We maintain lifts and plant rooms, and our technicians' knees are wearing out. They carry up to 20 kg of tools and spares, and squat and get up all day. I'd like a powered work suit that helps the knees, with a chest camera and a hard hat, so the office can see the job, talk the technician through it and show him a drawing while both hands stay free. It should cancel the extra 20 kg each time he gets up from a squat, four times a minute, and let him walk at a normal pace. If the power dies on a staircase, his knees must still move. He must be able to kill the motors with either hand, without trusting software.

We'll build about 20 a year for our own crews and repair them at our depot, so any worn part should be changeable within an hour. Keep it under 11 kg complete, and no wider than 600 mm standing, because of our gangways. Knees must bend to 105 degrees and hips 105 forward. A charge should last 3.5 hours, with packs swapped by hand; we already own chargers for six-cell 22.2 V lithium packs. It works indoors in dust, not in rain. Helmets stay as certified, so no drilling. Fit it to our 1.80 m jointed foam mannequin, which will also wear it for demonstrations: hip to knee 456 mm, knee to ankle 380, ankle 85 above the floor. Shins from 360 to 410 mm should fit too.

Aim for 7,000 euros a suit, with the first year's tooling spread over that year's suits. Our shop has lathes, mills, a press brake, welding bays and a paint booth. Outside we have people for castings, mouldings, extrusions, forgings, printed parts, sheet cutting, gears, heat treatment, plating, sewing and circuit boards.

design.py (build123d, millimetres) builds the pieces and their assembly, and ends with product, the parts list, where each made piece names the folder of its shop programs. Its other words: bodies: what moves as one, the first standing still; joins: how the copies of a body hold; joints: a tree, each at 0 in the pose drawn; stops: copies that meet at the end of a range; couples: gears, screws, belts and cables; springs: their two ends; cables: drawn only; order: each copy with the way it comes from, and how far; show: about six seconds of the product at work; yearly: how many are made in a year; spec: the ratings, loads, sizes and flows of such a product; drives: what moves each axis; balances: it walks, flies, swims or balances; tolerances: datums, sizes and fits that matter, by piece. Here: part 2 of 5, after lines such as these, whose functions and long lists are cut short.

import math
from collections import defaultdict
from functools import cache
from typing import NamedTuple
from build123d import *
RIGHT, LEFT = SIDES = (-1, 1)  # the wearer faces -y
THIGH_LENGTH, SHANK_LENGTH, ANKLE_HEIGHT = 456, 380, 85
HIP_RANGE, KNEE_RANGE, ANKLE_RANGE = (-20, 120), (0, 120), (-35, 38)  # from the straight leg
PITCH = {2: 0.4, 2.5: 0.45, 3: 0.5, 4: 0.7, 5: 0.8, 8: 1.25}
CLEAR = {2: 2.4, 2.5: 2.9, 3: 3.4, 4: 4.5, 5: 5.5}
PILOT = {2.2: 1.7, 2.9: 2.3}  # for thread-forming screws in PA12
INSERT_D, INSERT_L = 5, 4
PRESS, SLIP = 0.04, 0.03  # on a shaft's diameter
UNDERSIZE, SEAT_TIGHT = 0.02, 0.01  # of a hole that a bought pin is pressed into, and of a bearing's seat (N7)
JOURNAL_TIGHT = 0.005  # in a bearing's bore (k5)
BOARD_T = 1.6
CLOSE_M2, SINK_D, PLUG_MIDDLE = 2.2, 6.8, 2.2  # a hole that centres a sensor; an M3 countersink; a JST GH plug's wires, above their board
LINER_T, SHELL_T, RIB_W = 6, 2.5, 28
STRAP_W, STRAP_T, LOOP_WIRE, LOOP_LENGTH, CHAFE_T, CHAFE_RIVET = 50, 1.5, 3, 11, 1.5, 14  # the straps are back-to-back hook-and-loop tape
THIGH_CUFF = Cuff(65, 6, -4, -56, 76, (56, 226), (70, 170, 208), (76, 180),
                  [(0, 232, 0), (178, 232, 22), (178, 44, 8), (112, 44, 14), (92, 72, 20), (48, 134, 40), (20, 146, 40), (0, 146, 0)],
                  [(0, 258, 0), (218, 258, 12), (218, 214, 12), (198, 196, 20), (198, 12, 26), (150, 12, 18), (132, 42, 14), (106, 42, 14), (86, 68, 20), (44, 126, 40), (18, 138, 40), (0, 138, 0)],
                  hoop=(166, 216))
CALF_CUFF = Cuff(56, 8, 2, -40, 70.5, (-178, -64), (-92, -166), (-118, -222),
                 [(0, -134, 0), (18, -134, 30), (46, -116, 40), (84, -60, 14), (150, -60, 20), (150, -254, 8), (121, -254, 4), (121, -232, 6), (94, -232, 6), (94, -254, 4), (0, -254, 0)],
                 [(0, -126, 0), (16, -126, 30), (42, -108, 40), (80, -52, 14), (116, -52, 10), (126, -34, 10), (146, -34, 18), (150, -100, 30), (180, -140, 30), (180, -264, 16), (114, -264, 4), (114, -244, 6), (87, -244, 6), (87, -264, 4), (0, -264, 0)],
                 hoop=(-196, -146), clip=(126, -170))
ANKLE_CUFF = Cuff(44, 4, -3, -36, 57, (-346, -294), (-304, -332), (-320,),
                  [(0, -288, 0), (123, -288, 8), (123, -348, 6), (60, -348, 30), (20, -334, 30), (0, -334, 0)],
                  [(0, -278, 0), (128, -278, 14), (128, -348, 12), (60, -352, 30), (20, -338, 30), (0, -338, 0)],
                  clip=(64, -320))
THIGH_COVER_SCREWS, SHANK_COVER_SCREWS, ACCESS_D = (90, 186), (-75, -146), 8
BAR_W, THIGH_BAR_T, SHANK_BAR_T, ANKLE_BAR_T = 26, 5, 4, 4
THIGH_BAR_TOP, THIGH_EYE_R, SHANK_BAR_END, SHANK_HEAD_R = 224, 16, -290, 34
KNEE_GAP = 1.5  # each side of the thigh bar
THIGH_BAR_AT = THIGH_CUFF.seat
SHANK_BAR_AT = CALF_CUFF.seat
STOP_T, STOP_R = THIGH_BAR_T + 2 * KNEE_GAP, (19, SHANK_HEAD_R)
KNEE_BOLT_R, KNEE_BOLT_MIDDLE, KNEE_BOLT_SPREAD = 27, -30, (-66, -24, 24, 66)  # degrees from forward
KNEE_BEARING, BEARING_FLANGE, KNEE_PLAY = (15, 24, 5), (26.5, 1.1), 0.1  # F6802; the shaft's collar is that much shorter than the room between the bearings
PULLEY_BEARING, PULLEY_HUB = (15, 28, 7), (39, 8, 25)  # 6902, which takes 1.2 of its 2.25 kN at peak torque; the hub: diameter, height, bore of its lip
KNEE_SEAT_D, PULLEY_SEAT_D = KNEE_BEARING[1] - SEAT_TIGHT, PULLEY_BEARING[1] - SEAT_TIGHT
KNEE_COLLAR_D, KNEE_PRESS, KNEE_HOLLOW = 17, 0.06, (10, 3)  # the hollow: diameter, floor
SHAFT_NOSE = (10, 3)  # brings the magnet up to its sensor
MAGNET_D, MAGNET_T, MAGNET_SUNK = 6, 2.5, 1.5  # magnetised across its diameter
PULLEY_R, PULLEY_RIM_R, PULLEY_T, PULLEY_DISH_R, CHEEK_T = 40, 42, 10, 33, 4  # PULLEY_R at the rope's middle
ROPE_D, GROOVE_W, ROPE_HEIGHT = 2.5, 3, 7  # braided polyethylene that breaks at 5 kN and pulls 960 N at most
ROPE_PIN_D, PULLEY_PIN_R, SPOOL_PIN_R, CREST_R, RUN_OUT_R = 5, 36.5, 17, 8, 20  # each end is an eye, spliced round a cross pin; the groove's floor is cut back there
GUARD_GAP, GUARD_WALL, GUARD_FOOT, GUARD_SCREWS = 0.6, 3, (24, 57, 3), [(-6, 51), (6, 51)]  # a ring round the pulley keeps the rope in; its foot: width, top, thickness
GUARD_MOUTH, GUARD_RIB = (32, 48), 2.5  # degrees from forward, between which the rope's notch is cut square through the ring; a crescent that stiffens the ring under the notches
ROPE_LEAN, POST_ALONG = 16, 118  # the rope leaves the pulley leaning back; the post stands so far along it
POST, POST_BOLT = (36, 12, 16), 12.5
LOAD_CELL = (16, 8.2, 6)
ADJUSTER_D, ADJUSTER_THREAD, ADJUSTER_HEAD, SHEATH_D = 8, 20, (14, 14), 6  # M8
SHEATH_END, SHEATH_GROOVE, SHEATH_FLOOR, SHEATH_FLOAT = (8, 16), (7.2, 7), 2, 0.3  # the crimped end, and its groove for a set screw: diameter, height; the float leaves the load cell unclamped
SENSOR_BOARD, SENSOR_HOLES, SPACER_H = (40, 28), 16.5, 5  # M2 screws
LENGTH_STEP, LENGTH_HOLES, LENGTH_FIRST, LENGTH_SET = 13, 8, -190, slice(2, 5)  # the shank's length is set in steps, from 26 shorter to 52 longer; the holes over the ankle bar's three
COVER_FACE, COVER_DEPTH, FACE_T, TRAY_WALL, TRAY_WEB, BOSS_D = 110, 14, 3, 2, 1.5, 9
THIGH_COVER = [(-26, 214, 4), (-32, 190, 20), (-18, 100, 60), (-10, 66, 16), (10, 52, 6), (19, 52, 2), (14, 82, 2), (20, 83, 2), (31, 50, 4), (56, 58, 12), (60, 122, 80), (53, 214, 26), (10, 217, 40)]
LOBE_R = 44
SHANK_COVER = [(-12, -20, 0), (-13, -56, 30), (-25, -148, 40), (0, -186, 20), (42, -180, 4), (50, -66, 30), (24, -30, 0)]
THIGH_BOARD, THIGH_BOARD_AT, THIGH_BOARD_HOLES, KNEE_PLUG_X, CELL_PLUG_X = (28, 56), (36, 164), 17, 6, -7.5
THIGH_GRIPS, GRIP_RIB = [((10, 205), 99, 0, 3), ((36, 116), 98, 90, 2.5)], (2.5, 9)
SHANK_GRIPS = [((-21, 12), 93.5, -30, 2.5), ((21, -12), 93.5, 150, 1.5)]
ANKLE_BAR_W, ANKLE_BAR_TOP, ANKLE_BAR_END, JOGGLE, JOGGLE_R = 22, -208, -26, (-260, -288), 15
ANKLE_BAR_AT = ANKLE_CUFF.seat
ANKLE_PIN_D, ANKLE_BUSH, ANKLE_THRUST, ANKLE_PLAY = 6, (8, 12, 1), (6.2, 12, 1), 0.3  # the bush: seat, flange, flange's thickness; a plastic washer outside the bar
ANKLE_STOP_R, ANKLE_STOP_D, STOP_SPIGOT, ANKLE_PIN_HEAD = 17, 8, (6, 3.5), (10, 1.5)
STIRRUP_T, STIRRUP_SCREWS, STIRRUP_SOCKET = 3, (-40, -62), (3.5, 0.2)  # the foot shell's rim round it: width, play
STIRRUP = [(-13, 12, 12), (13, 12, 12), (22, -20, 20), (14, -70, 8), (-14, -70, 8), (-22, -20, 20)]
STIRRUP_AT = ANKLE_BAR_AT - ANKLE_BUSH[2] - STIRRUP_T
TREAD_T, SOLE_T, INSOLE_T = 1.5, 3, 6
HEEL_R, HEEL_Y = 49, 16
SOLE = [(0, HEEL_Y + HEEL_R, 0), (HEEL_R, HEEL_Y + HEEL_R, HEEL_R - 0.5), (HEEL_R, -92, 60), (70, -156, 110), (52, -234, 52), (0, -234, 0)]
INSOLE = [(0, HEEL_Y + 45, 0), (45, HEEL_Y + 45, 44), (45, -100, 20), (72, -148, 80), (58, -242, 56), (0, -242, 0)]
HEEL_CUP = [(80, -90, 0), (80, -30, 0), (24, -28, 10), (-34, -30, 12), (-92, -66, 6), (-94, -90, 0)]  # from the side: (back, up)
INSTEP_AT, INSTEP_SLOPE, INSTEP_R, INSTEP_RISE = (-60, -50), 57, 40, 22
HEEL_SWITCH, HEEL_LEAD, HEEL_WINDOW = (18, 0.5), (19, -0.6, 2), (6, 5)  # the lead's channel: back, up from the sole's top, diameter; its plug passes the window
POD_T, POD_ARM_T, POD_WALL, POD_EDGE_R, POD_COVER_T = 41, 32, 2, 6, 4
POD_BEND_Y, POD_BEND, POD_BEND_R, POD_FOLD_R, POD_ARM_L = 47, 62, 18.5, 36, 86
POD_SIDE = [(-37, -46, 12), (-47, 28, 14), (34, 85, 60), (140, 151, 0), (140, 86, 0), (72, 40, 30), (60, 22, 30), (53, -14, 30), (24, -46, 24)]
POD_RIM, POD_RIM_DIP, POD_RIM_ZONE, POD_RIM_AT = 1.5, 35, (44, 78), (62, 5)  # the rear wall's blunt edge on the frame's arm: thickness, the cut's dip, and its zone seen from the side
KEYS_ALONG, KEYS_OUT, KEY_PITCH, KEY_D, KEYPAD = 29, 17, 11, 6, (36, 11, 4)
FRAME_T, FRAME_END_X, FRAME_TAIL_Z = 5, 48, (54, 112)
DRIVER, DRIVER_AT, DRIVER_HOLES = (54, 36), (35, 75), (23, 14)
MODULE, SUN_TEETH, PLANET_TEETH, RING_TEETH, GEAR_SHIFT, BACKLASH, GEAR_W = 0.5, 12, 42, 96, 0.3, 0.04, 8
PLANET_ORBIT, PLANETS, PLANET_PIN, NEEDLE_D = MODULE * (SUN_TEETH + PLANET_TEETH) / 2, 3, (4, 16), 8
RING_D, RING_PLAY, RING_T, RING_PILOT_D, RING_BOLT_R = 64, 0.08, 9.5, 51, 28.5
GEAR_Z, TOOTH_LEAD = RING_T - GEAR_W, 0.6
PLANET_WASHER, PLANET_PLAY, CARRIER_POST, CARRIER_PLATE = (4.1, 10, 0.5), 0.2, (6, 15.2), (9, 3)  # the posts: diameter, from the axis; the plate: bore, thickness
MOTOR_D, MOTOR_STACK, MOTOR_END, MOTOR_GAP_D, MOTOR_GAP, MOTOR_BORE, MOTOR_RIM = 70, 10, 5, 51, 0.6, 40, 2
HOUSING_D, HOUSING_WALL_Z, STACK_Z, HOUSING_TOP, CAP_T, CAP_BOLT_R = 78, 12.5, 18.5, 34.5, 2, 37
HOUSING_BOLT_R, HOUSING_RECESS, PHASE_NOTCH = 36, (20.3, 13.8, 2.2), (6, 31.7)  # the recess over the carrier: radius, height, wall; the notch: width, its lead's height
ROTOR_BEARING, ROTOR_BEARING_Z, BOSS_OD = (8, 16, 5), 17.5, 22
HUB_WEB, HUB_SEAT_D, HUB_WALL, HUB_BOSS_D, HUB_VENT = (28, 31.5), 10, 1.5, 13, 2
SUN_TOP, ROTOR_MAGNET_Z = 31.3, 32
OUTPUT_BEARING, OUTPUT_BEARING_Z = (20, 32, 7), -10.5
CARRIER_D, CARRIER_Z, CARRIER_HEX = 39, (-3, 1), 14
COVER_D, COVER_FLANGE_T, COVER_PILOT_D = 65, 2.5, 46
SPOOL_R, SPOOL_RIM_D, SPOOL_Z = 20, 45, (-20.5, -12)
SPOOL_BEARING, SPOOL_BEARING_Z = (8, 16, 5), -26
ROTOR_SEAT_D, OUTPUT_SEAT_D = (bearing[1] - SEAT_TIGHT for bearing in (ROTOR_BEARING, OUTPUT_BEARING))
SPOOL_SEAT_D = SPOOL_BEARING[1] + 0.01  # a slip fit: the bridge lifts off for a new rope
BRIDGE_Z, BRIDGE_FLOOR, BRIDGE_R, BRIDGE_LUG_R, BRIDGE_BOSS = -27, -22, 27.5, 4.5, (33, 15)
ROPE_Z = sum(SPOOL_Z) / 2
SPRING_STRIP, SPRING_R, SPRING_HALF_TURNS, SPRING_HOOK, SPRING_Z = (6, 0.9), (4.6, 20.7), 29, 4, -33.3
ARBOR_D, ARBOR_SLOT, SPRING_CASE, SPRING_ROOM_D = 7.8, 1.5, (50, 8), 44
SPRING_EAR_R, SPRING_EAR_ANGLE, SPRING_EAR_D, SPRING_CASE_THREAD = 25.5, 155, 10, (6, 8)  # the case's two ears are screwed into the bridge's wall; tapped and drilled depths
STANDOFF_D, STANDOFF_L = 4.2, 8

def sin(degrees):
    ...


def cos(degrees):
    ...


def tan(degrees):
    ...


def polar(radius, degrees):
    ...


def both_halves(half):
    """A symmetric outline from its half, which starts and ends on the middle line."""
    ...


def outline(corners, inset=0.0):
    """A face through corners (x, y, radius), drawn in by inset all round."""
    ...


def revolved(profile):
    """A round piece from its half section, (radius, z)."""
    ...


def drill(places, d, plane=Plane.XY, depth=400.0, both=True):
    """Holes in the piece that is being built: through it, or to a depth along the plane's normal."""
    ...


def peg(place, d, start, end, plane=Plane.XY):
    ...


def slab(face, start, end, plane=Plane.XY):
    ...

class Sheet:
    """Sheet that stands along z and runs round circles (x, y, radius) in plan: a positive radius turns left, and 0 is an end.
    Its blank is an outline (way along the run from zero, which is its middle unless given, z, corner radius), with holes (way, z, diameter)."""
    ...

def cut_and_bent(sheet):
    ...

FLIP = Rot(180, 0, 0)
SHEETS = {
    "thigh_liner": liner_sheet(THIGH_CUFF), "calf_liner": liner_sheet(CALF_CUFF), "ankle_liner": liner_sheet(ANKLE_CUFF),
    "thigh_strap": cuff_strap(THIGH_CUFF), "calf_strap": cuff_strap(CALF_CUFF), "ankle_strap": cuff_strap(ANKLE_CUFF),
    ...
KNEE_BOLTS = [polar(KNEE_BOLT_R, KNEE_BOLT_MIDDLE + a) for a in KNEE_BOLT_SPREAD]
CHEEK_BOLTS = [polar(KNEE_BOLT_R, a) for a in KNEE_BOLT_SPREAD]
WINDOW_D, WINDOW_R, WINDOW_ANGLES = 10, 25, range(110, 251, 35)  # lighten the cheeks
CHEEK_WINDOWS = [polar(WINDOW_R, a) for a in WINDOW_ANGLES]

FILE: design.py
LENGTH_PLACES = [LENGTH_FIRST - k * LENGTH_STEP for k in range(LENGTH_HOLES)]


def on_rope(along, aside=0.0):
    """A place (forward, up) so far along the rope from where it leaves the pulley."""
    return tuple(a + b for a, b in zip(polar(PULLEY_R + aside, ROPE_LEAN), polar(along, ROPE_LEAN + 90)))


POST_BOLTS = [on_rope(POST_ALONG, way * POST_BOLT) for way in (-1, 1)]


def make_thigh_bar():
    half, (x, y) = BAR_W / 2, on_rope(POST_ALONG)
    with BuildPart() as bar:
        with BuildSketch() as side:
            Circle(THIGH_EYE_R)
            add(outline([(-half, 0, 0), (half, 0, 0), (half, y - 40, 30), (x + 20, y - 8, 12), (x + 20, y + 14, 12), (half, y + 40, 30), (half, THIGH_BAR_TOP, 10), (-half, THIGH_BAR_TOP, 10)]))
            fillet([v for v in side.vertices() if abs(abs(v.X) - half) < 0.01 and 0 < v.Y < THIGH_EYE_R], 6)
            with Locations((0, 149)):
                SlotOverall(24, 9, rotation=90, mode=Mode.SUBTRACT)
        extrude(amount=THIGH_BAR_T)
        drill([(0, 0)], KNEE_COLLAR_D)
        drill([(0, z) for z in THIGH_CUFF.screws], CLEAR[4])
        drill([(0, z) for z in THIGH_COVER_SCREWS], CLEAR[3])
        drill(POST_BOLTS, 4)
        drill(GUARD_SCREWS, 3)
    return bar.part


def make_shank_bar():
    half = BAR_W / 2
    with BuildPart() as bar:
        with BuildSketch() as side:
            Circle(SHANK_HEAD_R)
            add(outline([(-half, 0, 0), (half, 0, 0), (half, -170, 60), (ANKLE_BAR_W / 2, -185, 60), (ANKLE_BAR_W / 2, SHANK_BAR_END, 9), (-ANKLE_BAR_W / 2, SHANK_BAR_END, 9), (-ANKLE_BAR_W / 2, -185, 60), (-half, -170, 60)]))
            fillet([v for v in side.vertices() if abs(abs(v.X) - half) < 0.01 and -SHANK_HEAD_R < v.Y < 0], 12)
            with Locations((0, -119)):
                SlotOverall(34, 9, rotation=90, mode=Mode.SUBTRACT)
        extrude(amount=SHANK_BAR_T)
        drill([(0, 0)], KNEE_SEAT_D)
        drill(KNEE_BOLTS, 4)
        drill([polar(WINDOW_R, KNEE_BOLT_MIDDLE + a) for a in WINDOW_ANGLES], WINDOW_D)
        drill([(0, z) for z in (*CALF_CUFF.screws, *LENGTH_PLACES)], CLEAR[4])
        drill([(0, z) for z in SHANK_COVER_SCREWS], CLEAR[3])
    return bar.part


def make_knee_stop():
    """Spaces the two cheeks; its ends meet the thigh bar when the knee is straight and when it is fully bent."""
    with BuildPart() as stop:
        with BuildSketch() as side:
            Circle(STOP_R[1])
            Circle(STOP_R[0], mode=Mode.SUBTRACT)
            for angle in (KNEE_RANGE[0], -KNEE_RANGE[1] / 2, -KNEE_RANGE[1]):
                with Locations(Rot(0, 0, -angle)):
                    Rectangle(BAR_W if angle in (KNEE_RANGE[0], -KNEE_RANGE[1]) else 60, 50, align=(Align.CENTER, Align.MIN), mode=Mode.SUBTRACT)
            fillet(side.vertices(), 1)
        extrude(amount=STOP_T)
        drill(KNEE_BOLTS, CLEAR[4])
    return stop.part


BEARING_FACE, PULLEY_FACE = STOP_T / 2 - BEARING_FLANGE[1], STOP_T / 2  # from the thigh bar's middle
KNEE_SHAFT_COLLAR, KNEE_SHAFT_END = BEARING_FACE - KNEE_PLAY / 2, BEARING_FACE + KNEE_BEARING[2]
PULLEY_SHAFT_COLLAR, PULLEY_JOURNAL_END = PULLEY_FACE - KNEE_PLAY / 2, PULLEY_FACE + PULLEY_BEARING[2]
PULLEY_SHAFT_END = PULLEY_JOURNAL_END + SHAFT_NOSE[1]
JOURNAL_R, COLLAR_R, MAGNET_SEAT = (KNEE_BEARING[0] + JOURNAL_TIGHT) / 2, (KNEE_COLLAR_D + KNEE_PRESS) / 2, MAGNET_D + 0.05


def shaft_half(collar, end):
    return [(JOURNAL_R - 0.3, end), (JOURNAL_R, end - 0.3), (JOURNAL_R, collar), (COLLAR_R - 0.3, collar), (COLLAR_R, collar - 0.3)]


SHAFT_INNER_HALF = [*((r, -z) for r, z in shaft_half(KNEE_SHAFT_COLLAR, KNEE_SHAFT_END)[::-1]), (KNEE_HOLLOW[0] / 2, -KNEE_SHAFT_END), (KNEE_HOLLOW[0] / 2, KNEE_HOLLOW[1]), (0, KNEE_HOLLOW[1])]
KNEE_SHAFT_PROFILE = [(0, KNEE_SHAFT_END), *shaft_half(KNEE_SHAFT_COLLAR, KNEE_SHAFT_END), *SHAFT_INNER_HALF]
PULLEY_SHAFT_PROFILE = [(0, PULLEY_SHAFT_END - MAGNET_SUNK), (MAGNET_SEAT / 2, PULLEY_SHAFT_END - MAGNET_SUNK), (MAGNET_SEAT / 2, PULLEY_SHAFT_END), (SHAFT_NOSE[0] / 2, PULLEY_SHAFT_END), (SHAFT_NOSE[0] / 2, PULLEY_JOURNAL_END),
                        *shaft_half(PULLEY_SHAFT_COLLAR, PULLEY_JOURNAL_END), *SHAFT_INNER_HALF]
PULLEY_PROFILE = [(PULLEY_SEAT_D / 2 + 0.3, 0), (PULLEY_RIM_R - 0.4, 0), (PULLEY_RIM_R, 0.4), (PULLEY_RIM_R, PULLEY_T - 0.4), (PULLEY_RIM_R - 0.4, PULLEY_T), (PULLEY_DISH_R, PULLEY_T), (PULLEY_DISH_R, PULLEY_HUB[1]),
                  (PULLEY_HUB[2] / 2, PULLEY_HUB[1]), (PULLEY_HUB[2] / 2, PULLEY_BEARING[2]), (PULLEY_SEAT_D / 2, PULLEY_BEARING[2]), (PULLEY_SEAT_D / 2, 0.3)]
PULLEY_FLOOR_R, PULLEY_SENSOR_HOLES = PULLEY_R - ROPE_D / 2, [(0, -SENSOR_HOLES), (0, SENSOR_HOLES)]


def make_knee_shaft():
    return revolved(KNEE_SHAFT_PROFILE)


def make_pulley_shaft():
    return revolved(PULLEY_SHAFT_PROFILE)


def eye_room(floor_r, pin_r):
    """What a groove gives up round the rope's eye, on +x: a flat under the pin, and a round crest each side over which the rope climbs onto the floor."""
    floor, flat = floor_r - 0.1, pin_r - ROPE_PIN_D / 2 - ROPE_D - 0.2
    crest = math.degrees(math.acos((flat - CREST_R) / (floor - CREST_R)))
    turn = Vector(polar(floor, crest)) + Vector(polar(RUN_OUT_R + 0.3, crest + 90))
    out = turn + Vector(polar(2 * RUN_OUT_R, crest))
    half = [(flat, (floor - flat * cos(crest)) / sin(crest), CREST_R), (turn.X, turn.Y, RUN_OUT_R), (out.X, out.Y, RUN_OUT_R), (floor + 3 * RUN_OUT_R, out.Y, RUN_OUT_R)]
    return outline(half + [(x, -y, r) for x, y, r in half[::-1]])


def rope_groove(floor_r, pin_r, z):
    """The round groove and the room for the eye, to be cut from a wheel."""
    with BuildPart(mode=Mode.PRIVATE) as groove:
        with BuildSketch(Plane.XZ):
            with Locations((floor_r + 5, z)):
                SlotOverall(10, GROOVE_W)
        revolve(axis=Axis.Z)
    return [groove.part, slab(eye_room(floor_r, pin_r), z - GROOVE_W / 2, z + GROOVE_W / 2)]


def make_knee_pulley():
    with BuildPart() as pulley:
        add(revolved(PULLEY_PROFILE))
        add(sleeve(PULLEY_HUB[0], 2 * PULLEY_DISH_R, CHEEK_T, PULLEY_HUB[1]), mode=Mode.SUBTRACT)
        add(rope_groove(PULLEY_FLOOR_R, PULLEY_PIN_R, ROPE_HEIGHT), mode=Mode.SUBTRACT)
        drill([(PULLEY_PIN_R, 0)], ROPE_PIN_D - UNDERSIZE)
        drill(CHEEK_BOLTS, CLEAR[4])
        drill(PULLEY_SENSOR_HOLES, 2)
        drill(CHEEK_WINDOWS, WINDOW_D)
    return pulley.part


def make_rope_guard():
    """Stands on the thigh bar, closer to the pulley's rim than the rope is thick. It has a notch for the rope on either side, and fits both legs."""
    inside, top, floor = PULLEY_RIM_R + GUARD_GAP, KNEE_GAP + PULLEY_T, KNEE_GAP + ROPE_HEIGHT - ROPE_D
    with BuildPart() as guard:
        with BuildSketch():
            Circle(inside + GUARD_WALL)
        extrude(amount=top)
        add(peg((0, GUARD_RIB), 2 * (inside + GUARD_WALL), 0, floor))
        add(slab(rounded((GUARD_FOOT[0], 2 * GUARD_FOOT[1] - 2 * PULLEY_R), 4, (0, PULLEY_R)), 0, GUARD_FOOT[2]))
        drill([(0, 0)], 2 * inside)
        with BuildSketch(Plane.XY.offset(floor)):
            with Locations(Pos(on_rope(20)) * Rot(0, 0, ROPE_LEAN)):
                Rectangle(ROPE_D + 2, 40)
            Polygon((0, 0), *(polar(inside + 2 * GUARD_WALL, angle) for angle in GUARD_MOUTH), align=None)
            mirror(about=Plane.YZ)
        extrude(amount=top, mode=Mode.SUBTRACT)
        drill(GUARD_SCREWS, CLEAR[3])
    return guard.part


def make_hinge_disc():
    with BuildPart() as disc:
        with BuildSketch():
            Circle(SHANK_HEAD_R)
        extrude(amount=CHEEK_T)
        drill([(0, 0)], KNEE_SEAT_D)
        drill(CHEEK_BOLTS, CLEAR[4])
        drill(CHEEK_WINDOWS, WINDOW_D)
    return disc.part


POST_ROPE, POST_BORE, POST_HOLES = KNEE_GAP + ROPE_HEIGHT, ADJUSTER_D + 0.2, [(-POST_BOLT, 0), (POST_BOLT, 0)]


def make_sheath_post():
    with BuildPart() as post:
        with BuildSketch():
            RectangleRounded(POST[0], POST[1], 3)
        extrude(amount=POST[2])
        drill(POST_HOLES, CLEAR[4])
        drill([(0, POST_ROPE)], POST_BORE, Plane.XZ)
    return post.part


ROPE_WAY, SHEATH_SEAT_D, ADJUSTER_RELIEF = 3.2, SHEATH_END[0] + 0.1, (6.2, 3)  # the relief: diameter, width
CLIP_GROOVE, CLIP_T = (7.6, 0.9), 0.8  # DIN 471, 8 mm
SHEATH_SCREW_Z, SHEATH_CLIP_Z = SHEATH_FLOOR + SHEATH_GROOVE[1], -LOAD_CELL[2] - POST[1] - SHEATH_FLOAT


def sheath_socket(shank):
    """A head for the sheath's end, on a shank that ends at z = 0; the rope passes through."""
    head, top, end = ADJUSTER_HEAD[0] / 2, ADJUSTER_HEAD[1], shank[0][1]
    return [(ROPE_WAY / 2, end), *shank, (head - 0.4, 0), (head, 0.4), (head, top - 0.4), (head - 0.4, top), (SHEATH_SEAT_D / 2, top), (SHEATH_SEAT_D / 2, SHEATH_FLOOR), (ROPE_WAY / 2, SHEATH_FLOOR)]


def adjuster_profile():
    r, relief = ADJUSTER_D / 2, ADJUSTER_RELIEF
    return sheath_socket([(r - 0.8, -ADJUSTER_THREAD), (r, 0.8 - ADJUSTER_THREAD), (r, -relief[1]), (relief[0] / 2, -relief[1]), (relief[0] / 2, 0)])


def sheath_stop_profile():
    r, groove, below = (ADJUSTER_D - SLIP) / 2, CLIP_GROOVE[0] / 2, SHEATH_CLIP_Z - CLIP_GROOVE[1]
    return sheath_socket([(r - 0.4, below - 1.5), (r, below - 1.1), (r, below), (groove, below), (groove, SHEATH_CLIP_Z), (r, SHEATH_CLIP_Z), (r, 0)])


def with_set_screw(profile):
    with BuildPart() as socket:
        add(revolved(profile))
        drill([(0, SHEATH_SCREW_Z)], 3, Plane.YZ, ADJUSTER_HEAD[0], both=False)
    return socket.part


def make_barrel_adjuster():
    """M8; it sets the rope's length at the pod."""
    return with_set_screw(adjuster_profile())


def make_sheath_stop():
    """Slides in the post, so that its shoulder puts the rope's whole pull, and nothing else, on the load cell."""
    return with_set_screw(sheath_stop_profile())


def make_sheath_end():
    r, groove, z = SHEATH_END[0] / 2, SHEATH_GROOVE[0] / 2, SHEATH_GROOVE[1]
    return revolved([(ROPE_WAY / 2, 0), (r - 0.4, 0), (r, 0.4), (r, z - 1.8), (groove, z - 1.8), (groove, z + 1.8), (r, z + 1.8), (r, SHEATH_END[1]), (SHEATH_D / 2, SHEATH_END[1]), (SHEATH_D / 2, 1), (ROPE_WAY / 2, 1)])


def make_load_cell():
    return revolved([(LOAD_CELL[1] / 2, 0), (LOAD_CELL[0] / 2, 0), (LOAD_CELL[0] / 2, LOAD_CELL[2] - 1), (LOAD_CELL[0] / 2 - 1.5, LOAD_CELL[2]), (LOAD_CELL[1] / 2, LOAD_CELL[2])])


SENSOR_SCREWS, THIGH_BOARD_SCREWS = [(-SENSOR_HOLES, 0), (SENSOR_HOLES, 0)], [(0, -THIGH_BOARD_HOLES), (0, THIGH_BOARD_HOLES)]


def board(size, holes, d, radius=3):
    with BuildPart() as bare:
        with BuildSketch():
            RectangleRounded(*size, radius)
        extrude(amount=BOARD_T)
        drill(holes, d)
    return bare.part


def make_sensor_board():
    return board(SENSOR_BOARD, SENSOR_SCREWS, CLOSE_M2)


def make_thigh_board():
    return board(THIGH_BOARD, THIGH_BOARD_SCREWS, 2.4)


# ---------------------------------------------------------------- white leg covers, drawn for the right leg with z = 0 under the face plate
TRAY_DEPTH, TRAY_AT = COVER_DEPTH - FACE_T, COVER_FACE - FACE_T
THIGH_BOARD_BOSS = 5


def thigh_cover_outline(inset=0.0):
    return outline(THIGH_COVER, inset)


def shank_cover_outline(inset=0.0):
    with BuildSketch(mode=Mode.PRIVATE) as side:
        Circle(LOBE_R - inset)
        add(outline(SHANK_COVER, inset))
        fillet([v for v in side.vertices() if abs(math.hypot(v.X, v.Y) - LOBE_R + inset) < 0.01 and v.Y < -1], 3 + inset)
    return side.face()


def cover_tray(shape, screws, bar_face, windows, grips):
    face, room = shape(), shape(TRAY_WALL)
    with BuildPart() as tray:
        add(slab(face, -TRAY_DEPTH, 0))
        chamfer(tray.faces().sort_by(Axis.Z)[-1].edges(), 0.6)  # the seam under the face plate
        add(slab(room, -TRAY_DEPTH - 1, -TRAY_WEB), mode=Mode.SUBTRACT)
        for x, y, d in windows:
            drill([(x, y)], d)
        for z in screws:
            add(Pos(0, z, bar_face - TRAY_AT) * Solid.make_cone(BOSS_D / 2, BOSS_D / 2 + 1.5, TRAY_AT - bar_face - TRAY_WEB))
            drill([(0, z)], PILOT[2.9], Plane.XY.offset(bar_face - TRAY_AT), 14, both=False)
        for at, lateral, angle, d in grips:
            lead = Pos(*at, lateral - TRAY_AT) * Rot(0, 0, angle)
            add(lead * slab(rounded(GRIP_RIB, 0.5), -d / 2 - 0.5, TRAY_AT - lateral - 1))
            add(lead * slab(outline([(-d / 2, -d, 0), (d / 2, -d, 0), (d / 2, d / 2, d / 2), (-d / 2, d / 2, d / 2)], -0.1), -GRIP_RIB[0], GRIP_RIB[0], Plane.YZ), mode=Mode.SUBTRACT)
    return tray.part


@cache
def make_right_thigh_cover():
    tray = cover_tray(thigh_cover_outline, THIGH_COVER_SCREWS, THIGH_BAR_AT + THIGH_BAR_T, [(36, 98, 26), (4, 150, 28)], THIGH_GRIPS)
    with BuildPart() as cover:
        add(tray)
        for way in (-1, 1):
            at = (THIGH_BOARD_AT[0], THIGH_BOARD_AT[1] + way * THIGH_BOARD_HOLES)
            add(peg(at, 6, -TRAY_WEB - THIGH_BOARD_BOSS, -TRAY_WEB))
            drill([at], PILOT[2.2], Plane.XY.offset(-TRAY_DEPTH), TRAY_DEPTH - 0.8, both=False)
    return cover.part


def make_left_thigh_cover():
    return mirror(make_right_thigh_cover(), Plane.YZ)


@cache
def make_right_shank_cover():
    return cover_tray(shank_cover_outline, SHANK_COVER_SCREWS, SHANK_BAR_AT + SHANK_BAR_T, [(0, 0, 42), (16, -110, 42), (22, -160, 20)], SHANK_GRIPS)


def make_left_shank_cover():
    return mirror(make_right_shank_cover(), Plane.YZ)


def make_thigh_face():
    with BuildPart() as face:
        with BuildSketch():
            add(thigh_cover_outline())
        extrude(amount=FACE_T)
    return face.part


def make_shank_face():
    side = shank_cover_outline()
    with BuildPart() as face:
        with BuildSketch():
            add(side)
        extrude(amount=FACE_T)
    return face.part


# ---------------------------------------------------------------- ankle and foot
def ankle_bar_sheet():
    """In plan (height from the knee, lateral), with the bar's width along z."""
    upper, lower, half = SHANK_BAR_AT - ANKLE_BAR_T / 2, ANKLE_BAR_AT + ANKLE_BAR_T / 2, ANKLE_BAR_W / 2
    run = [(ANKLE_BAR_TOP + 5, upper, 0), (JOGGLE[0], upper - JOGGLE_R, JOGGLE_R), (JOGGLE[1], lower + JOGGLE_R, -JOGGLE_R), (ANKLE_BAR_END - SHANK_LENGTH - 5, lower, 0)]
    length = Sheet(run, ANKLE_BAR_T, (0, 1)).length - 10
    low = lambda z: length - (z + SHANK_LENGTH - ANKLE_BAR_END)
    holes = [(ANKLE_BAR_TOP - z, 0, 4) for z in LENGTH_PLACES[LENGTH_SET]] + [(low(z), 0, CLEAR[4]) for z in ANKLE_CUFF.screws]
    holes += [(low(-SHANK_LENGTH), 0, ANKLE_BUSH[0]), (low(-SHANK_LENGTH - ANKLE_STOP_R), 0, STOP_SPIGOT[0])]
    return Sheet(run, ANKLE_BAR_T, [(0, -half, 6), (length, -half, 10), (length, half, 10), (0, half, 6)], 5, holes)


SHEETS["ankle_bar"] = ankle_bar_sheet()


def make_ankle_bar():
    return cut_and_bent(SHEETS["ankle_bar"])


def make_stirrup():
    with BuildPart() as stirrup:
        with BuildSketch():
            add(outline(STIRRUP))
            spare = math.degrees(0.15 / ANKLE_STOP_R)  # the slot is wider than the stop bush
            SlotArc(CenterArc((0, 0), ANKLE_STOP_R, -90 - ANKLE_RANGE[1] + spare, ANKLE_RANGE[1] - ANKLE_RANGE[0] - 2 * spare), ANKLE_STOP_D + 0.3, mode=Mode.SUBTRACT)
        extrude(amount=STIRRUP_T)
        drill([(0, 0)], ANKLE_PIN_D)
        drill([(0, z) for z in STIRRUP_SCREWS], CLEAR[4])
    return stirrup.part


ANKLE_PIN_L = STIRRUP_T + ANKLE_BUSH[2] + ANKLE_BAR_T + ANKLE_THRUST[2] + ANKLE_PLAY


def ankle_pin_profile():
    tight, free, head, high = (ANKLE_PIN_D + PRESS) / 2, (ANKLE_PIN_D - SLIP) / 2, ANKLE_PIN_HEAD[0] / 2, ANKLE_PIN_HEAD[1]
    return [(2, -high), (head - 0.3, -high), (head, 0.3 - high), (head, 0), (tight, 0), (tight, STIRRUP_T - 0.3), (free, STIRRUP_T), (free, ANKLE_PIN_L - 0.2), (free - 0.2, ANKLE_PIN_L), (2, ANKLE_PIN_L)]


def make_ankle_pin():
    """Pressed into the stirrup, and tapped M4 for the screw that keeps it in its bush."""
    return revolved(ankle_pin_profile())


STOP_BUSH_L = ANKLE_BUSH[2] + STIRRUP_T
STOP_BUSH_PROFILE = [(2, -STOP_SPIGOT[1]), ((STOP_SPIGOT[0] - SLIP) / 2, -STOP_SPIGOT[1]), ((STOP_SPIGOT[0] - SLIP) / 2, 0), (ANKLE_STOP_D / 2, 0), (ANKLE_STOP_D / 2, STOP_BUSH_L), (2, STOP_BUSH_L)]


def make_stop_bush():
    """Its spigot stands in the ankle bar, and an M4 screw draws it home; it runs in the stirrup's slot."""
    return revolved(STOP_BUSH_PROFILE)


SOLE_Z = TREAD_T - ANKLE_HEIGHT
INSTEP = Pos(0, *INSTEP_AT) * Rot(-INSTEP_SLOPE, 0, 0)


def make_foot_shell():
    top, rivet = SOLE_Z + SOLE_T, (INSTEP * Pos(0, CHAFE_RIVET, 0)).position
    cup = lambda r: outline([(-r, -120, 0), (r, -120, 0), (r, HEEL_Y + r, r - 0.5), (-r, HEEL_Y + r, r - 0.5)])
    with BuildPart() as shell:
        add(slab(cup(HEEL_R), top, 0))
        add(slab(outline([(-RIB_W / 2, top, 0), (RIB_W / 2, top, 0), (RIB_W / 2, STIRRUP_SCREWS[0] + 8, 5), (-RIB_W / 2, STIRRUP_SCREWS[0] + 8, 5)]), -STIRRUP_AT, STIRRUP_AT, Plane.YZ))
        add(slab(outline(STIRRUP, -STIRRUP_SOCKET[0]), 0.5 - STIRRUP_AT - STIRRUP_T, STIRRUP_AT + STIRRUP_T - 0.5, Plane.YZ) & Pos(-100, -100, top) * Solid.make_box(200, 200, STIRRUP_SCREWS[0] + 8 - top))
        for side in SIDES:  # each stirrup lies in a socket, which takes its moment off the screws
            add(slab(outline(STIRRUP, -STIRRUP_SOCKET[1]), side * STIRRUP_AT, side * 80, Plane.YZ), mode=Mode.SUBTRACT)
        add(slab(cup(HEEL_R - SHELL_T), top, 0), mode=Mode.SUBTRACT)
        add(slab(outline(HEEL_CUP), -80, 80, Plane.YZ), mode=Mode.INTERSECT)
        add(slab(outline(both_halves(SOLE)), SOLE_Z, top))
        drill([(0, z) for z in STIRRUP_SCREWS], INSERT_D, Plane.YZ)
        drill([(rivet.Y, rivet.Z)], 4.1, Plane.YZ)
        add(peg((0, HEEL_Y), HEEL_SWITCH[0] + 1, top - HEEL_SWITCH[1], top), mode=Mode.SUBTRACT)
        drill([(HEEL_LEAD[0], top + HEEL_LEAD[1])], HEEL_LEAD[2], Plane.YZ)
        add(slab(rounded(HEEL_WINDOW, 0, (HEEL_LEAD[0], top + HEEL_WINDOW[1] / 2)), -80, 80, Plane.YZ), mode=Mode.SUBTRACT)
    return shell.part


def make_tread():
    with BuildPart() as tread:
        with BuildSketch():
            add(outline(both_halves(SOLE)))
        extrude(amount=TREAD_T)
    return tread.part


def make_insole():
    with BuildPart() as insole:
        with BuildSketch():
            add(outline(both_halves(INSOLE)))
        extrude(amount=INSOLE_T)
    return insole.part


def make_heel_switch():
    return revolved([(0, 0), (HEEL_SWITCH[0] / 2, 0), (HEEL_SWITCH[0] / 2, HEEL_SWITCH[1]), (0, HEEL_SWITCH[1])])


# ---------------------------------------------------------------- drive: frameless motor, 9:1 planetary stage, spool
COVER_BOLTS = [polar(RING_BOLT_R, 45 + 90 * k) for k in range(4)]  # output cover and frame to ring gear
RING_BOLTS = [polar(RING_BOLT_R, 90 * k) for k in range(4)]  # bridge to ring gear
SPRING_CASE_SCREWS = [polar(SPRING_EAR_R, SPRING_EAR_ANGLE + 180 * k) for k in range(2)]  # spring case to bridge
HOUSING_BOLTS = [polar(HOUSING_BOLT_R, 45 + 90 * k) for k in range(4)]  # frame to motor housing
CAP_BOLTS = [polar(CAP_BOLT_R, 45 + 90 * k) for k in range(4)]
PLANET_PLACES = [polar(PLANET_ORBIT, 360 / PLANETS * k) for k in range(PLANETS)]
POST_PLACES = [polar(CARRIER_POST[1], 360 / PLANETS * (k + 0.5)) for k in range(PLANETS)]
POST_TOP_Z = RING_T + PLANET_WASHER[2] + PLANET_PLAY
ROTOR_BEARING_TOP = ROTOR_BEARING_Z + 2 * ROTOR_BEARING[2]
COVER_Z = -FRAME_T - COVER_FLANGE_T
ROTOR_JOURNAL_R, OUTPUT_JOURNAL_R, SPOOL_JOURNAL_R = ((bearing[0] + JOURNAL_TIGHT) / 2 for bearing in (ROTOR_BEARING, OUTPUT_BEARING, SPOOL_BEARING))
PLANET_BORE = NEEDLE_D - SEAT_TIGHT


def gear(teeth, shift, thinner, tip=1.0, root=1.15):
    """Involute teeth of 20 degrees, the first on +x; tip and root in modules."""
    pitch, involute = MODULE * teeth / 2, lambda a: math.tan(a) - a
    base, top, bottom = pitch * cos(20), pitch + MODULE * (shift + tip), pitch + MODULE * (shift - root)
    at_pitch = (MODULE * (math.pi / 2 + 2 * shift * tan(20)) - thinner) / (2 * pitch) + involute(math.radians(20))
    half = lambda r: math.degrees(at_pitch - involute(math.acos(min(base / r, 1))))
    start, edges = max(base, bottom), []
    for k in range(teeth):
        middle = 360 / teeth * k
        for way in (-1, 1):
            edges.append(Edge.make_three_point_arc(*(polar(r, middle + way * half(r)) for r in (start, (start + top) / 2, top))))
            if start > bottom:
                edges.append(Edge.make_line(*(polar(r, middle + way * half(r)) for r in (bottom, start))))
        edges.append(Edge.make_three_point_arc(*(polar(top, middle + way * half(top)) for way in (-1, 0, 1))))
        edges.append(Edge.make_three_point_arc(*(polar(bottom, middle + a) for a in (half(bottom), 180 / teeth, 360 / teeth - half(bottom)))))
    return Face(Wire.combine(edges, 1e-4)[0])


def ring_gaps():
    return Rot(0, 0, 180 / RING_TEETH) * gear(RING_TEETH, -GEAR_SHIFT, -BACKLASH, 1.25, 0.95)


HOUSING_FLOOR_Z, RECESS_R, RECESS_TOP = RING_T + 0.5, HOUSING_RECESS[0] + HOUSING_RECESS[2], HOUSING_RECESS[1] + HOUSING_RECESS[2]
HOUSING_PROFILE = [(7.4, HOUSING_RECESS[1]), HOUSING_RECESS[:2], (HOUSING_RECESS[0], HOUSING_FLOOR_Z), (RING_D / 2, HOUSING_FLOOR_Z), (RING_D / 2, 0.4), (RING_D / 2 + 0.4, 0),
                   (HOUSING_D / 2 - 0.3, 0), (HOUSING_D / 2, 0.3), (HOUSING_D / 2, HOUSING_TOP - 0.3), (HOUSING_D / 2 - 0.3, HOUSING_TOP), (7.4, HOUSING_TOP)]
STATOR_BORE, WINDING_ROOM, CAP_THREAD, HOUSING_THREAD, POST_THREAD = MOTOR_D + 0.05, MOTOR_D - MOTOR_RIM, (6, 8), (8, 10), (8, 10)  # tapped and drilled depths


def blind_thread(d, depths):
    """Down from z = 0."""
    core = (d - PITCH[d]) / 2
    return revolved([(0, 0), (d / 2, 0), (d / 2, -depths[0]), (core, -depths[0]), (core, 0.6 * core - depths[1]), (0, -depths[1])])


def countersink(places):
    """For M3, in the piece that is being built; each place's z points out of it."""
    for place in places:
        add(place * revolved([(0, 0), (SINK_D / 2, 0), (CLEAR[3] / 2, (CLEAR[3] - SINK_D) / 2), (0, (CLEAR[3] - SINK_D) / 2)]), mode=Mode.SUBTRACT)


def make_motor_housing():
    """Its skirt finds the ring gear before the sun meets the planets, and stands on the frame, which takes the motor's heat."""
    with BuildPart() as housing:
        add(revolved(HOUSING_PROFILE))
        add(revolved([(0, ROTOR_BEARING_Z), (ROTOR_SEAT_D / 2, ROTOR_BEARING_Z), (ROTOR_SEAT_D / 2, ROTOR_BEARING_TOP), (BOSS_OD / 2, ROTOR_BEARING_TOP), (BOSS_OD / 2, RECESS_TOP), (RECESS_R, RECESS_TOP), (RECESS_R, HOUSING_WALL_Z),
                      (WINDING_ROOM / 2, HOUSING_WALL_Z), (WINDING_ROOM / 2, STACK_Z), (STATOR_BORE / 2, STACK_Z), (STATOR_BORE / 2, HOUSING_TOP - 0.4), (STATOR_BORE / 2 + 0.4, HOUSING_TOP), (0, HOUSING_TOP)]), mode=Mode.SUBTRACT)
        add(slab(rounded((12, PHASE_NOTCH[0]), 0, (-MOTOR_D / 2, 0)), PHASE_NOTCH[1] - PHASE_NOTCH[0] / 2, HOUSING_TOP), mode=Mode.SUBTRACT)
        for x, y in CAP_BOLTS:
            add(Pos(x, y, HOUSING_TOP) * blind_thread(2, CAP_THREAD), mode=Mode.SUBTRACT)
        for at in HOUSING_BOLTS:
            add(Pos(at) * FLIP * blind_thread(3, HOUSING_THREAD), mode=Mode.SUBTRACT)
    return housing.part

def make_motor_cap():
    with BuildPart() as cap:
        with BuildSketch():
            Circle(HOUSING_D / 2)
            RectangleRounded(25, 32, 2, mode=Mode.SUBTRACT)  # the sensor board's parts look through
            with Locations((0, HOUSING_D / 2)):
                Rectangle(14, HOUSING_D, mode=Mode.SUBTRACT)  # its plug slides in here
        extrude(amount=CAP_T)
        drill(CAP_BOLTS, CLOSE_M2)
        drill(SENSOR_SCREWS, 2)
    return cap.part


ROTOR_Z = (STACK_Z - 2, STACK_Z + MOTOR_STACK + 2)


def hub_profile():
    r, bore, top = (MOTOR_BORE - SLIP) / 2, HUB_SEAT_D / 2, ROTOR_MAGNET_Z + MAGNET_SUNK
    return [(bore + 0.3, HUB_WEB[0]), (r - HUB_WALL, HUB_WEB[0]), (r - HUB_WALL, ROTOR_Z[0]), (r - 0.4, ROTOR_Z[0]), (r, ROTOR_Z[0] + 0.4), (r, ROTOR_Z[1]), (r + 1.5, ROTOR_Z[1]), (r + 1.5, HUB_WEB[1]),
            (HUB_BOSS_D / 2, HUB_WEB[1]), (HUB_BOSS_D / 2, top), (MAGNET_SEAT / 2, top), (MAGNET_SEAT / 2, ROTOR_MAGNET_Z), (HUB_VENT / 2, ROTOR_MAGNET_Z), (HUB_VENT / 2, SUN_TOP), (bore, SUN_TOP), (bore, HUB_WEB[0] + 0.3)]


def make_rotor_hub():
    """Pressed onto the sun shaft down to its floor; it holds the encoder's magnet clear of the steel."""
    return revolved(hub_profile())


SUN_TIP_R, SUN_NECK_R = MODULE * (SUN_TEETH / 2 + 1 + GEAR_SHIFT), 2.4
SUN_PROFILE = [(0, GEAR_Z), (SUN_TIP_R - TOOTH_LEAD, GEAR_Z), (SUN_TIP_R, GEAR_Z + TOOTH_LEAD), (SUN_TIP_R, RING_T), (SUN_NECK_R, RING_T), (SUN_NECK_R, ROTOR_BEARING_Z - 2.2), (SUN_TIP_R, ROTOR_BEARING_Z - 2.2), (ROTOR_JOURNAL_R, ROTOR_BEARING_Z - 1.85),
               (ROTOR_JOURNAL_R, ROTOR_BEARING_Z - CLIP_GROOVE[1]), (CLIP_GROOVE[0] / 2, ROTOR_BEARING_Z - CLIP_GROOVE[1]), (CLIP_GROOVE[0] / 2, ROTOR_BEARING_Z), (ROTOR_JOURNAL_R, ROTOR_BEARING_Z),
               (ROTOR_JOURNAL_R, ROTOR_BEARING_TOP), (HUB_SEAT_D / 2 - 0.2, ROTOR_BEARING_TOP), ((HUB_SEAT_D + PRESS) / 2, ROTOR_BEARING_TOP + 0.4), ((HUB_SEAT_D + PRESS) / 2, SUN_TOP - 0.3), (HUB_SEAT_D / 2 - 0.3, SUN_TOP), (0, SUN_TOP)]


def make_sun_shaft():
    with BuildPart() as shaft:
        with BuildSketch(Plane.XY.offset(GEAR_Z)):
            add(gear(SUN_TEETH, GEAR_SHIFT, BACKLASH))
        extrude(amount=GEAR_W, dir=(0, 0, 1))
        add(revolved([SUN_PROFILE[1], (SUN_TIP_R + 1, GEAR_Z), (SUN_TIP_R + 1, GEAR_Z + TOOTH_LEAD + 1)]), mode=Mode.SUBTRACT)  # the teeth's lead-in
        add(revolved([(0, RING_T), *SUN_PROFILE[4:]]))
    return shaft.part


def make_planet_gear():
    with BuildPart() as planet:
        with BuildSketch():
            add(gear(PLANET_TEETH, -GEAR_SHIFT, BACKLASH))
            Circle(PLANET_BORE / 2, mode=Mode.SUBTRACT)
        extrude(amount=GEAR_W, dir=(0, 0, 1))
    return planet.part


RING_PROFILE = [(23, GEAR_Z + 1), (24, GEAR_Z), (RING_PILOT_D / 2, GEAR_Z), (RING_PILOT_D / 2, 0.3), (RING_PILOT_D / 2 + 0.3, 0), ((RING_D - RING_PLAY) / 2 - 0.3, 0), ((RING_D - RING_PLAY) / 2, 0.3), ((RING_D - RING_PLAY) / 2, RING_T - 0.3), ((RING_D - RING_PLAY) / 2 - 0.3, RING_T), (23, RING_T)]


def make_ring_gear():
    with BuildPart() as ring:
        add(revolved(RING_PROFILE))
        add(slab(ring_gaps(), 0, RING_T + 1), mode=Mode.SUBTRACT)
        drill(COVER_BOLTS + RING_BOLTS, 3)
    return ring.part


OUTPUT_TOP = OUTPUT_BEARING_Z + OUTPUT_BEARING[2]
CARRIER_PROFILE = [(0, CARRIER_Z[1]), (CARRIER_D / 2, CARRIER_Z[1]), (CARRIER_D / 2, CARRIER_Z[0]), (11.2, CARRIER_Z[0]), (11.2, OUTPUT_TOP), (OUTPUT_JOURNAL_R, OUTPUT_TOP),
                   (OUTPUT_JOURNAL_R, OUTPUT_BEARING_Z + 0.4), (OUTPUT_JOURNAL_R - 0.4, OUTPUT_BEARING_Z), (8.5, OUTPUT_BEARING_Z), (8.5, SPOOL_Z[0]), (5.2, SPOOL_Z[0]), (5.2, SPOOL_BEARING_Z + SPOOL_BEARING[2]),
                   (SPOOL_JOURNAL_R, SPOOL_BEARING_Z + SPOOL_BEARING[2]), (SPOOL_JOURNAL_R, SPOOL_BEARING_Z), (ARBOR_D / 2, SPOOL_BEARING_Z - 0.4), (ARBOR_D / 2, SPRING_Z), (0, SPRING_Z)]


def make_planet_carrier():
    with BuildPart() as carrier:
        add(revolved(CARRIER_PROFILE))
        with BuildSketch(Plane.XY.offset(SPOOL_Z[0])):
            Circle(9)
            RegularPolygon((CARRIER_HEX - SLIP) / 2, 6, major_radius=False, mode=Mode.SUBTRACT)
        extrude(amount=OUTPUT_BEARING_Z - SPOOL_Z[0], mode=Mode.SUBTRACT)
        add(slab(rounded((2 * ARBOR_D, ARBOR_SLOT), 0), SPRING_Z, SPRING_Z + SPRING_STRIP[0]), mode=Mode.SUBTRACT)
        for x, y in POST_PLACES:
            add(peg((x, y), CARRIER_POST[0], CARRIER_Z[1], POST_TOP_Z))
            add(Pos(x, y, POST_TOP_Z) * blind_thread(3, POST_THREAD), mode=Mode.SUBTRACT)
        drill(PLANET_PLACES, PLANET_PIN[0] - UNDERSIZE)
    return carrier.part


def make_carrier_plate():
    """Screwed on the carrier's posts; it holds the pins' other ends, and keeps the planets between their washers."""
    with BuildPart() as plate:
        with BuildSketch():
            Circle(CARRIER_D / 2)
        extrude(amount=CARRIER_PLATE[1])
        drill([(0, 0)], CARRIER_PLATE[0])
        drill(PLANET_PLACES, PLANET_PIN[0])
        drill(POST_PLACES, CLEAR[3])
        countersink(spots(Pos(), POST_PLACES, CARRIER_PLATE[1]))
    return plate.part


def output_cover_profile():
    spigot, pilot, seat, end = (RING_PILOT_D - SLIP) / 2, (COVER_PILOT_D - SLIP) / 2, OUTPUT_SEAT_D / 2, OUTPUT_BEARING_Z - 1
    return [(CARRIER_D / 2 + 1, GEAR_Z - 0.3), (spigot - 0.3, GEAR_Z - 0.3), (spigot, GEAR_Z - 0.6), (spigot, -FRAME_T), (COVER_D / 2, -FRAME_T), (COVER_D / 2, COVER_Z), (pilot, COVER_Z), (pilot, COVER_Z - 1.2), (pilot - 0.3, COVER_Z - 1.5),
            (seat + 3, COVER_Z - 1.5), (seat + 3, end), (seat - 1.5, end), (seat - 1.5, OUTPUT_BEARING_Z), (seat, OUTPUT_BEARING_Z), (seat, OUTPUT_TOP - 0.3), (seat + 0.3, OUTPUT_TOP), (CARRIER_D / 2 + 1, OUTPUT_TOP)]


def make_output_cover():
    with BuildPart() as cover:
        add(revolved(output_cover_profile()))
        drill(RING_BOLTS + COVER_BOLTS, CLEAR[3])
        countersink(place * FLIP for place in spots(Pos(), COVER_BOLTS, COVER_Z))
    return cover.part


SPOOL_FLOOR_R, SPOOL_SCREW_ANGLE = SPOOL_R - ROPE_D / 2, 30
SPOOL_PROFILE = [(CARRIER_HEX / 2 - 0.25, SPOOL_Z[0]), (SPOOL_RIM_D / 2, SPOOL_Z[0]), (SPOOL_RIM_D / 2, SPOOL_Z[1]), (11.6, SPOOL_Z[1]), (11.6, OUTPUT_BEARING_Z), (CARRIER_HEX / 2 - 0.25, OUTPUT_BEARING_Z)]


def make_spool():
    """One groove, in which the rope lies over 80 to 320 degrees and never meets itself."""
    with BuildPart() as spool:
        add(revolved(SPOOL_PROFILE))
        with BuildSketch(Plane.XY.offset(SPOOL_Z[0])):
            RegularPolygon(CARRIER_HEX / 2, 6, major_radius=False)
        extrude(amount=OUTPUT_BEARING_Z - SPOOL_Z[0], mode=Mode.SUBTRACT)
        add(rope_groove(SPOOL_FLOOR_R, SPOOL_PIN_R, ROPE_Z), mode=Mode.SUBTRACT)
        drill([(SPOOL_PIN_R, 0)], ROPE_PIN_D - UNDERSIZE)
        add(Rot(0, 0, SPOOL_SCREW_ANGLE) * peg((0, ROPE_Z), 2.99, 0, SPOOL_R, Plane.YZ), mode=Mode.SUBTRACT)  # M3 set screw
    return spool.part


def make_take_up_spring():
    """Half turns, outward and clockwise; its tang lies in the carrier's slot, and its hook in the case."""
    step, half = (SPRING_R[1] - SPRING_R[0]) / (SPRING_HALF_TURNS - 1), SPRING_STRIP[1] / 2
    turns = [(k % 2 * -step, (SPRING_R[0] + k * step) * (-1 if k % 2 == 0 else 1)) for k in range(SPRING_HALF_TURNS)]  # centre, and where it begins from there
    flank = lambda off: [Edge.make_three_point_arc(*(Vector(x, 0) + Vector(polar(r + off * math.copysign(1, r), -a)) for a in (0, 90, 180))) for x, r in turns]
    inner, outer = flank(-half), flank(half)
    with BuildPart() as spring:
        with BuildSketch():
            add(Face(Wire([*inner, Edge.make_line(inner[-1] @ 1, outer[-1] @ 1), *outer[::-1], Edge.make_line(outer[0] @ 0, inner[0] @ 0)])))
            add(rounded((SPRING_R[0] + half + ARBOR_D / 2 - 0.5, SPRING_STRIP[1]), 0, ((ARBOR_D / 2 - 0.5 - SPRING_R[0] - half) / 2, 0)))
            add(rounded((SPRING_HOOK + half, SPRING_STRIP[1]), 0, (SPRING_R[1] + (SPRING_HOOK - half) / 2, 0)))
        extrude(amount=SPRING_STRIP[0] / 2, both=True)
    return spring.part


def make_spring_case():
    """Its smooth back faces the wearer's hip."""
    with BuildPart() as case:
        with BuildSketch(Plane.XY.offset(BRIDGE_Z)):
            Circle(SPRING_CASE[0] / 2)
            with Locations(SPRING_CASE_SCREWS):
                Circle(SPRING_EAR_D / 2)
        extrude(amount=-SPRING_CASE[1])
        fillet(case.edges().group_by(Axis.Z)[0], 1.2)
        add(peg((0, 0), SPRING_ROOM_D, SPRING_Z - 0.3, BRIDGE_Z), mode=Mode.SUBTRACT)
        add(slab(rounded((2 * SPRING_HOOK, SPRING_STRIP[1] + 0.4), 0, (SPRING_ROOM_D / 2, 0)), SPRING_Z - 0.3, BRIDGE_Z), mode=Mode.SUBTRACT)  # a slit through the wall, for the hook
        drill(SPRING_CASE_SCREWS, CLEAR[3])
        countersink(place * FLIP for place in spots(Pos(), SPRING_CASE_SCREWS, BRIDGE_Z - SPRING_CASE[1]))
    return case.part


def bridge_outline(side):
    """A square on its corners, over the four bolts, with a boss on the tangent where the rope leaves."""
    tip, far = RING_BOLT_R + BRIDGE_LUG_R, SPOOL_R + BRIDGE_BOSS[1] / 2
    lug = lambda angle: [(*polar(BRIDGE_R + 0.5, angle - 14), 6), (*polar(tip + 3.2, angle), BRIDGE_LUG_R), (*polar(BRIDGE_R + 0.5, angle + 14), 6)]
    belly = lambda angle: (*polar(BRIDGE_R + 4.6, angle), BRIDGE_R - 4)
    corners = [(BRIDGE_BOSS[0], far, 2), (7.5, far, 6), *lug(90)[1:], belly(135), *lug(180), belly(225), *lug(270), belly(315), lug(0)[0], (BRIDGE_BOSS[0], -3.5, BRIDGE_LUG_R)]
    return outline([(x, -side * y, r) for x, y, r in corners])


ADJUSTER_SEAT, ADJUSTER_DRILL_END, BRIDGE_EYE = 16, 2, 13


def spool_bridge(side):
    plan = bridge_outline(side)
    with BuildPart() as bridge:
        add(slab(plan, BRIDGE_Z, COVER_Z))
        add(peg((0, 0), COVER_PILOT_D, BRIDGE_FLOOR, COVER_Z), mode=Mode.SUBTRACT)
        add(peg((0, 0), SPOOL_SEAT_D, SPOOL_BEARING_Z, BRIDGE_FLOOR), mode=Mode.SUBTRACT)
        drill([(0, 0)], BRIDGE_EYE)
        for x, y in SPRING_CASE_SCREWS:
            add(Pos(x, y, BRIDGE_Z) * FLIP * blind_thread(3, SPRING_CASE_THREAD), mode=Mode.SUBTRACT)
        drill(RING_BOLTS, CLEAR[3])
        add(Plane((BRIDGE_BOSS[0], -side * SPOOL_R, ROPE_Z), z_dir=(1, 0, 0)) * blind_thread(ADJUSTER_D, (ADJUSTER_SEAT, BRIDGE_BOSS[0] - ADJUSTER_DRILL_END)), mode=Mode.SUBTRACT)
    return bridge.part


def make_right_spool_bridge():
    return spool_bridge(RIGHT)


def make_left_spool_bridge():
    return spool_bridge(LEFT)


def make_motor_stack():
    with BuildPart() as stack:
        add(revolved([(MOTOR_GAP_D / 2, 0), (MOTOR_D / 2, 0), (MOTOR_D / 2, MOTOR_STACK), (MOTOR_GAP_D / 2, MOTOR_STACK)]))
        with Locations((0, 0, MOTOR_STACK / 2)), PolarLocations(MOTOR_GAP_D / 2, 18):
            Box(2.4, 1.2, MOTOR_STACK, mode=Mode.SUBTRACT)  # slot mouths between the teeth
    return stack.part


def make_motor_windings():
    outer, inner = MOTOR_D / 2 - MOTOR_RIM, MOTOR_GAP_D / 2 + 1.3
    with BuildPart() as windings:
        for z, way in ((0, -1), (MOTOR_STACK, 1)):
            add(revolved([(inner, z), (outer, z), (outer, z + way * (MOTOR_END - 1.5)), (outer - 1.5, z + way * MOTOR_END), (inner + 1.5, z + way * MOTOR_END), (inner, z + way * (MOTOR_END - 1.5))]))
            with Locations((0, 0, z + way * MOTOR_END)), PolarLocations((outer + inner) / 2, 18):
                Box(outer - inner + 2, 1, MOTOR_END * 1.5, mode=Mode.SUBTRACT)  # between the coils
    return windings.part


def make_motor_rotor():
    outer = MOTOR_GAP_D / 2 - MOTOR_GAP
    with BuildPart() as rotor:
        add(revolved([(MOTOR_BORE / 2, -2), (outer, -2), (outer, MOTOR_STACK + 2), (MOTOR_BORE / 2, MOTOR_STACK + 2)]))
        with Locations((0, 0, MOTOR_STACK / 2)), PolarLocations(outer, 20):
            Box((outer - MOTOR_BORE / 2) * 1.1, 0.5, MOTOR_STACK + 4, mode=Mode.SUBTRACT)  # between the magnets
    return rotor.part


# ---------------------------------------------------------------- hip pods, drawn for the left side
ARM_START = POD_BEND_Y + FRAME_T / 2 * tan(POD_BEND / 2)
ARM = Plane((0, ARM_START, 0), (-sin(POD_BEND), cos(POD_BEND), 0), (cos(POD_BEND), sin(POD_BEND), 0))  # on the frame's arm: x along it, y up, z out
ARM_SCREW = (POD_ARM_L - 6, 107)
DRIVER_H = STANDOFF_L - FRAME_T
POD_LEAD_HOLE, LEG_LEAD_HOLE = (DRIVER_AT[1], DRIVER_H + BOARD_T + 3), (26, 50)  # (up, out) in the arm's end; (back, up) in the frame


def on_arm(along, out):
    return tuple(ARM.from_local_coords((along, 0, out)))[:2]


def pod_plan(grow, length):
    fold = ARM_START + POD_ARM_T * sin(POD_BEND) + (POD_ARM_T * cos(POD_BEND) - POD_T) / tan(POD_BEND)
    return outline([(-120, -80, 0), (POD_T, -80, 0), (POD_T, fold, POD_FOLD_R), (*on_arm(length, POD_ARM_T), 10), (*on_arm(length, -10), 0), (-120, on_arm(length, -10)[1], 0)], -grow)


def pod_body(inset):
    body = slab(pod_plan(-inset, POD_ARM_L), -80, 170) & slab(outline(POD_SIDE, inset), -130, 60, Plane.YZ)
    far = on_arm(POD_ARM_L, -10)
    straight = lambda e: e.geom_type == GeomType.LINE and max(abs((e % 0).X), abs((e % 0).Z)) > 0.9999
    return body.fillet(POD_EDGE_R - inset, [e for e in body.edges() if not straight(e) and (e @ 0.5).X > far[0] + inset + 0.5])


def lead_notch(at, d):
    """Open to a cover's rim, so that the cover lifts off and the lead stays plugged in."""
    return outline([(at[0] - d / 2, -1, 0), (at[0] + d / 2, -1, 0), (at[0] + d / 2, at[1] + d / 2, d / 2), (at[0] - d / 2, at[1] + d / 2, d / 2)])


def behind_frame():
    return slab(outline([(0, -100, 0), (0, ARM_START, POD_BEND_R + FRAME_T / 2), (*on_arm(200, 0), 0), (-200, -100, 0)]), -100, 200)


def rim_relief():
    """The rear wall meets the frame's arm at a slant; its edge is cut back, across the wall."""
    lip, across = rounded(POD_RIM_ZONE, 0, POD_RIM_AT) - outline(POD_SIDE, POD_RIM), Vector(0, *polar(1, -POD_RIM_DIP))
    seat = behind_frame().shell() & slab(lip, -POD_ARM_L, POD_T, Plane.YZ)
    return [Solid.extrude(Pos(-across) * face, across * 2 * POD_WALL) for face in seat.faces()]


SLOPE = math.degrees(math.atan2(POD_SIDE[2][1] - POD_SIDE[1][1], POD_SIDE[2][0] - POD_SIDE[1][0]))
KEYS = Plane((KEYS_OUT, POD_SIDE[1][0] + KEYS_ALONG * cos(SLOPE), POD_SIDE[1][1] + KEYS_ALONG * sin(SLOPE)), (0, cos(SLOPE), sin(SLOPE)), (0, -sin(SLOPE), cos(SLOPE)))
KEY_PLACES = [(k * KEY_PITCH, 0) for k in (-1, 0, 1)]
COVER_PEG = (5.5, 5)
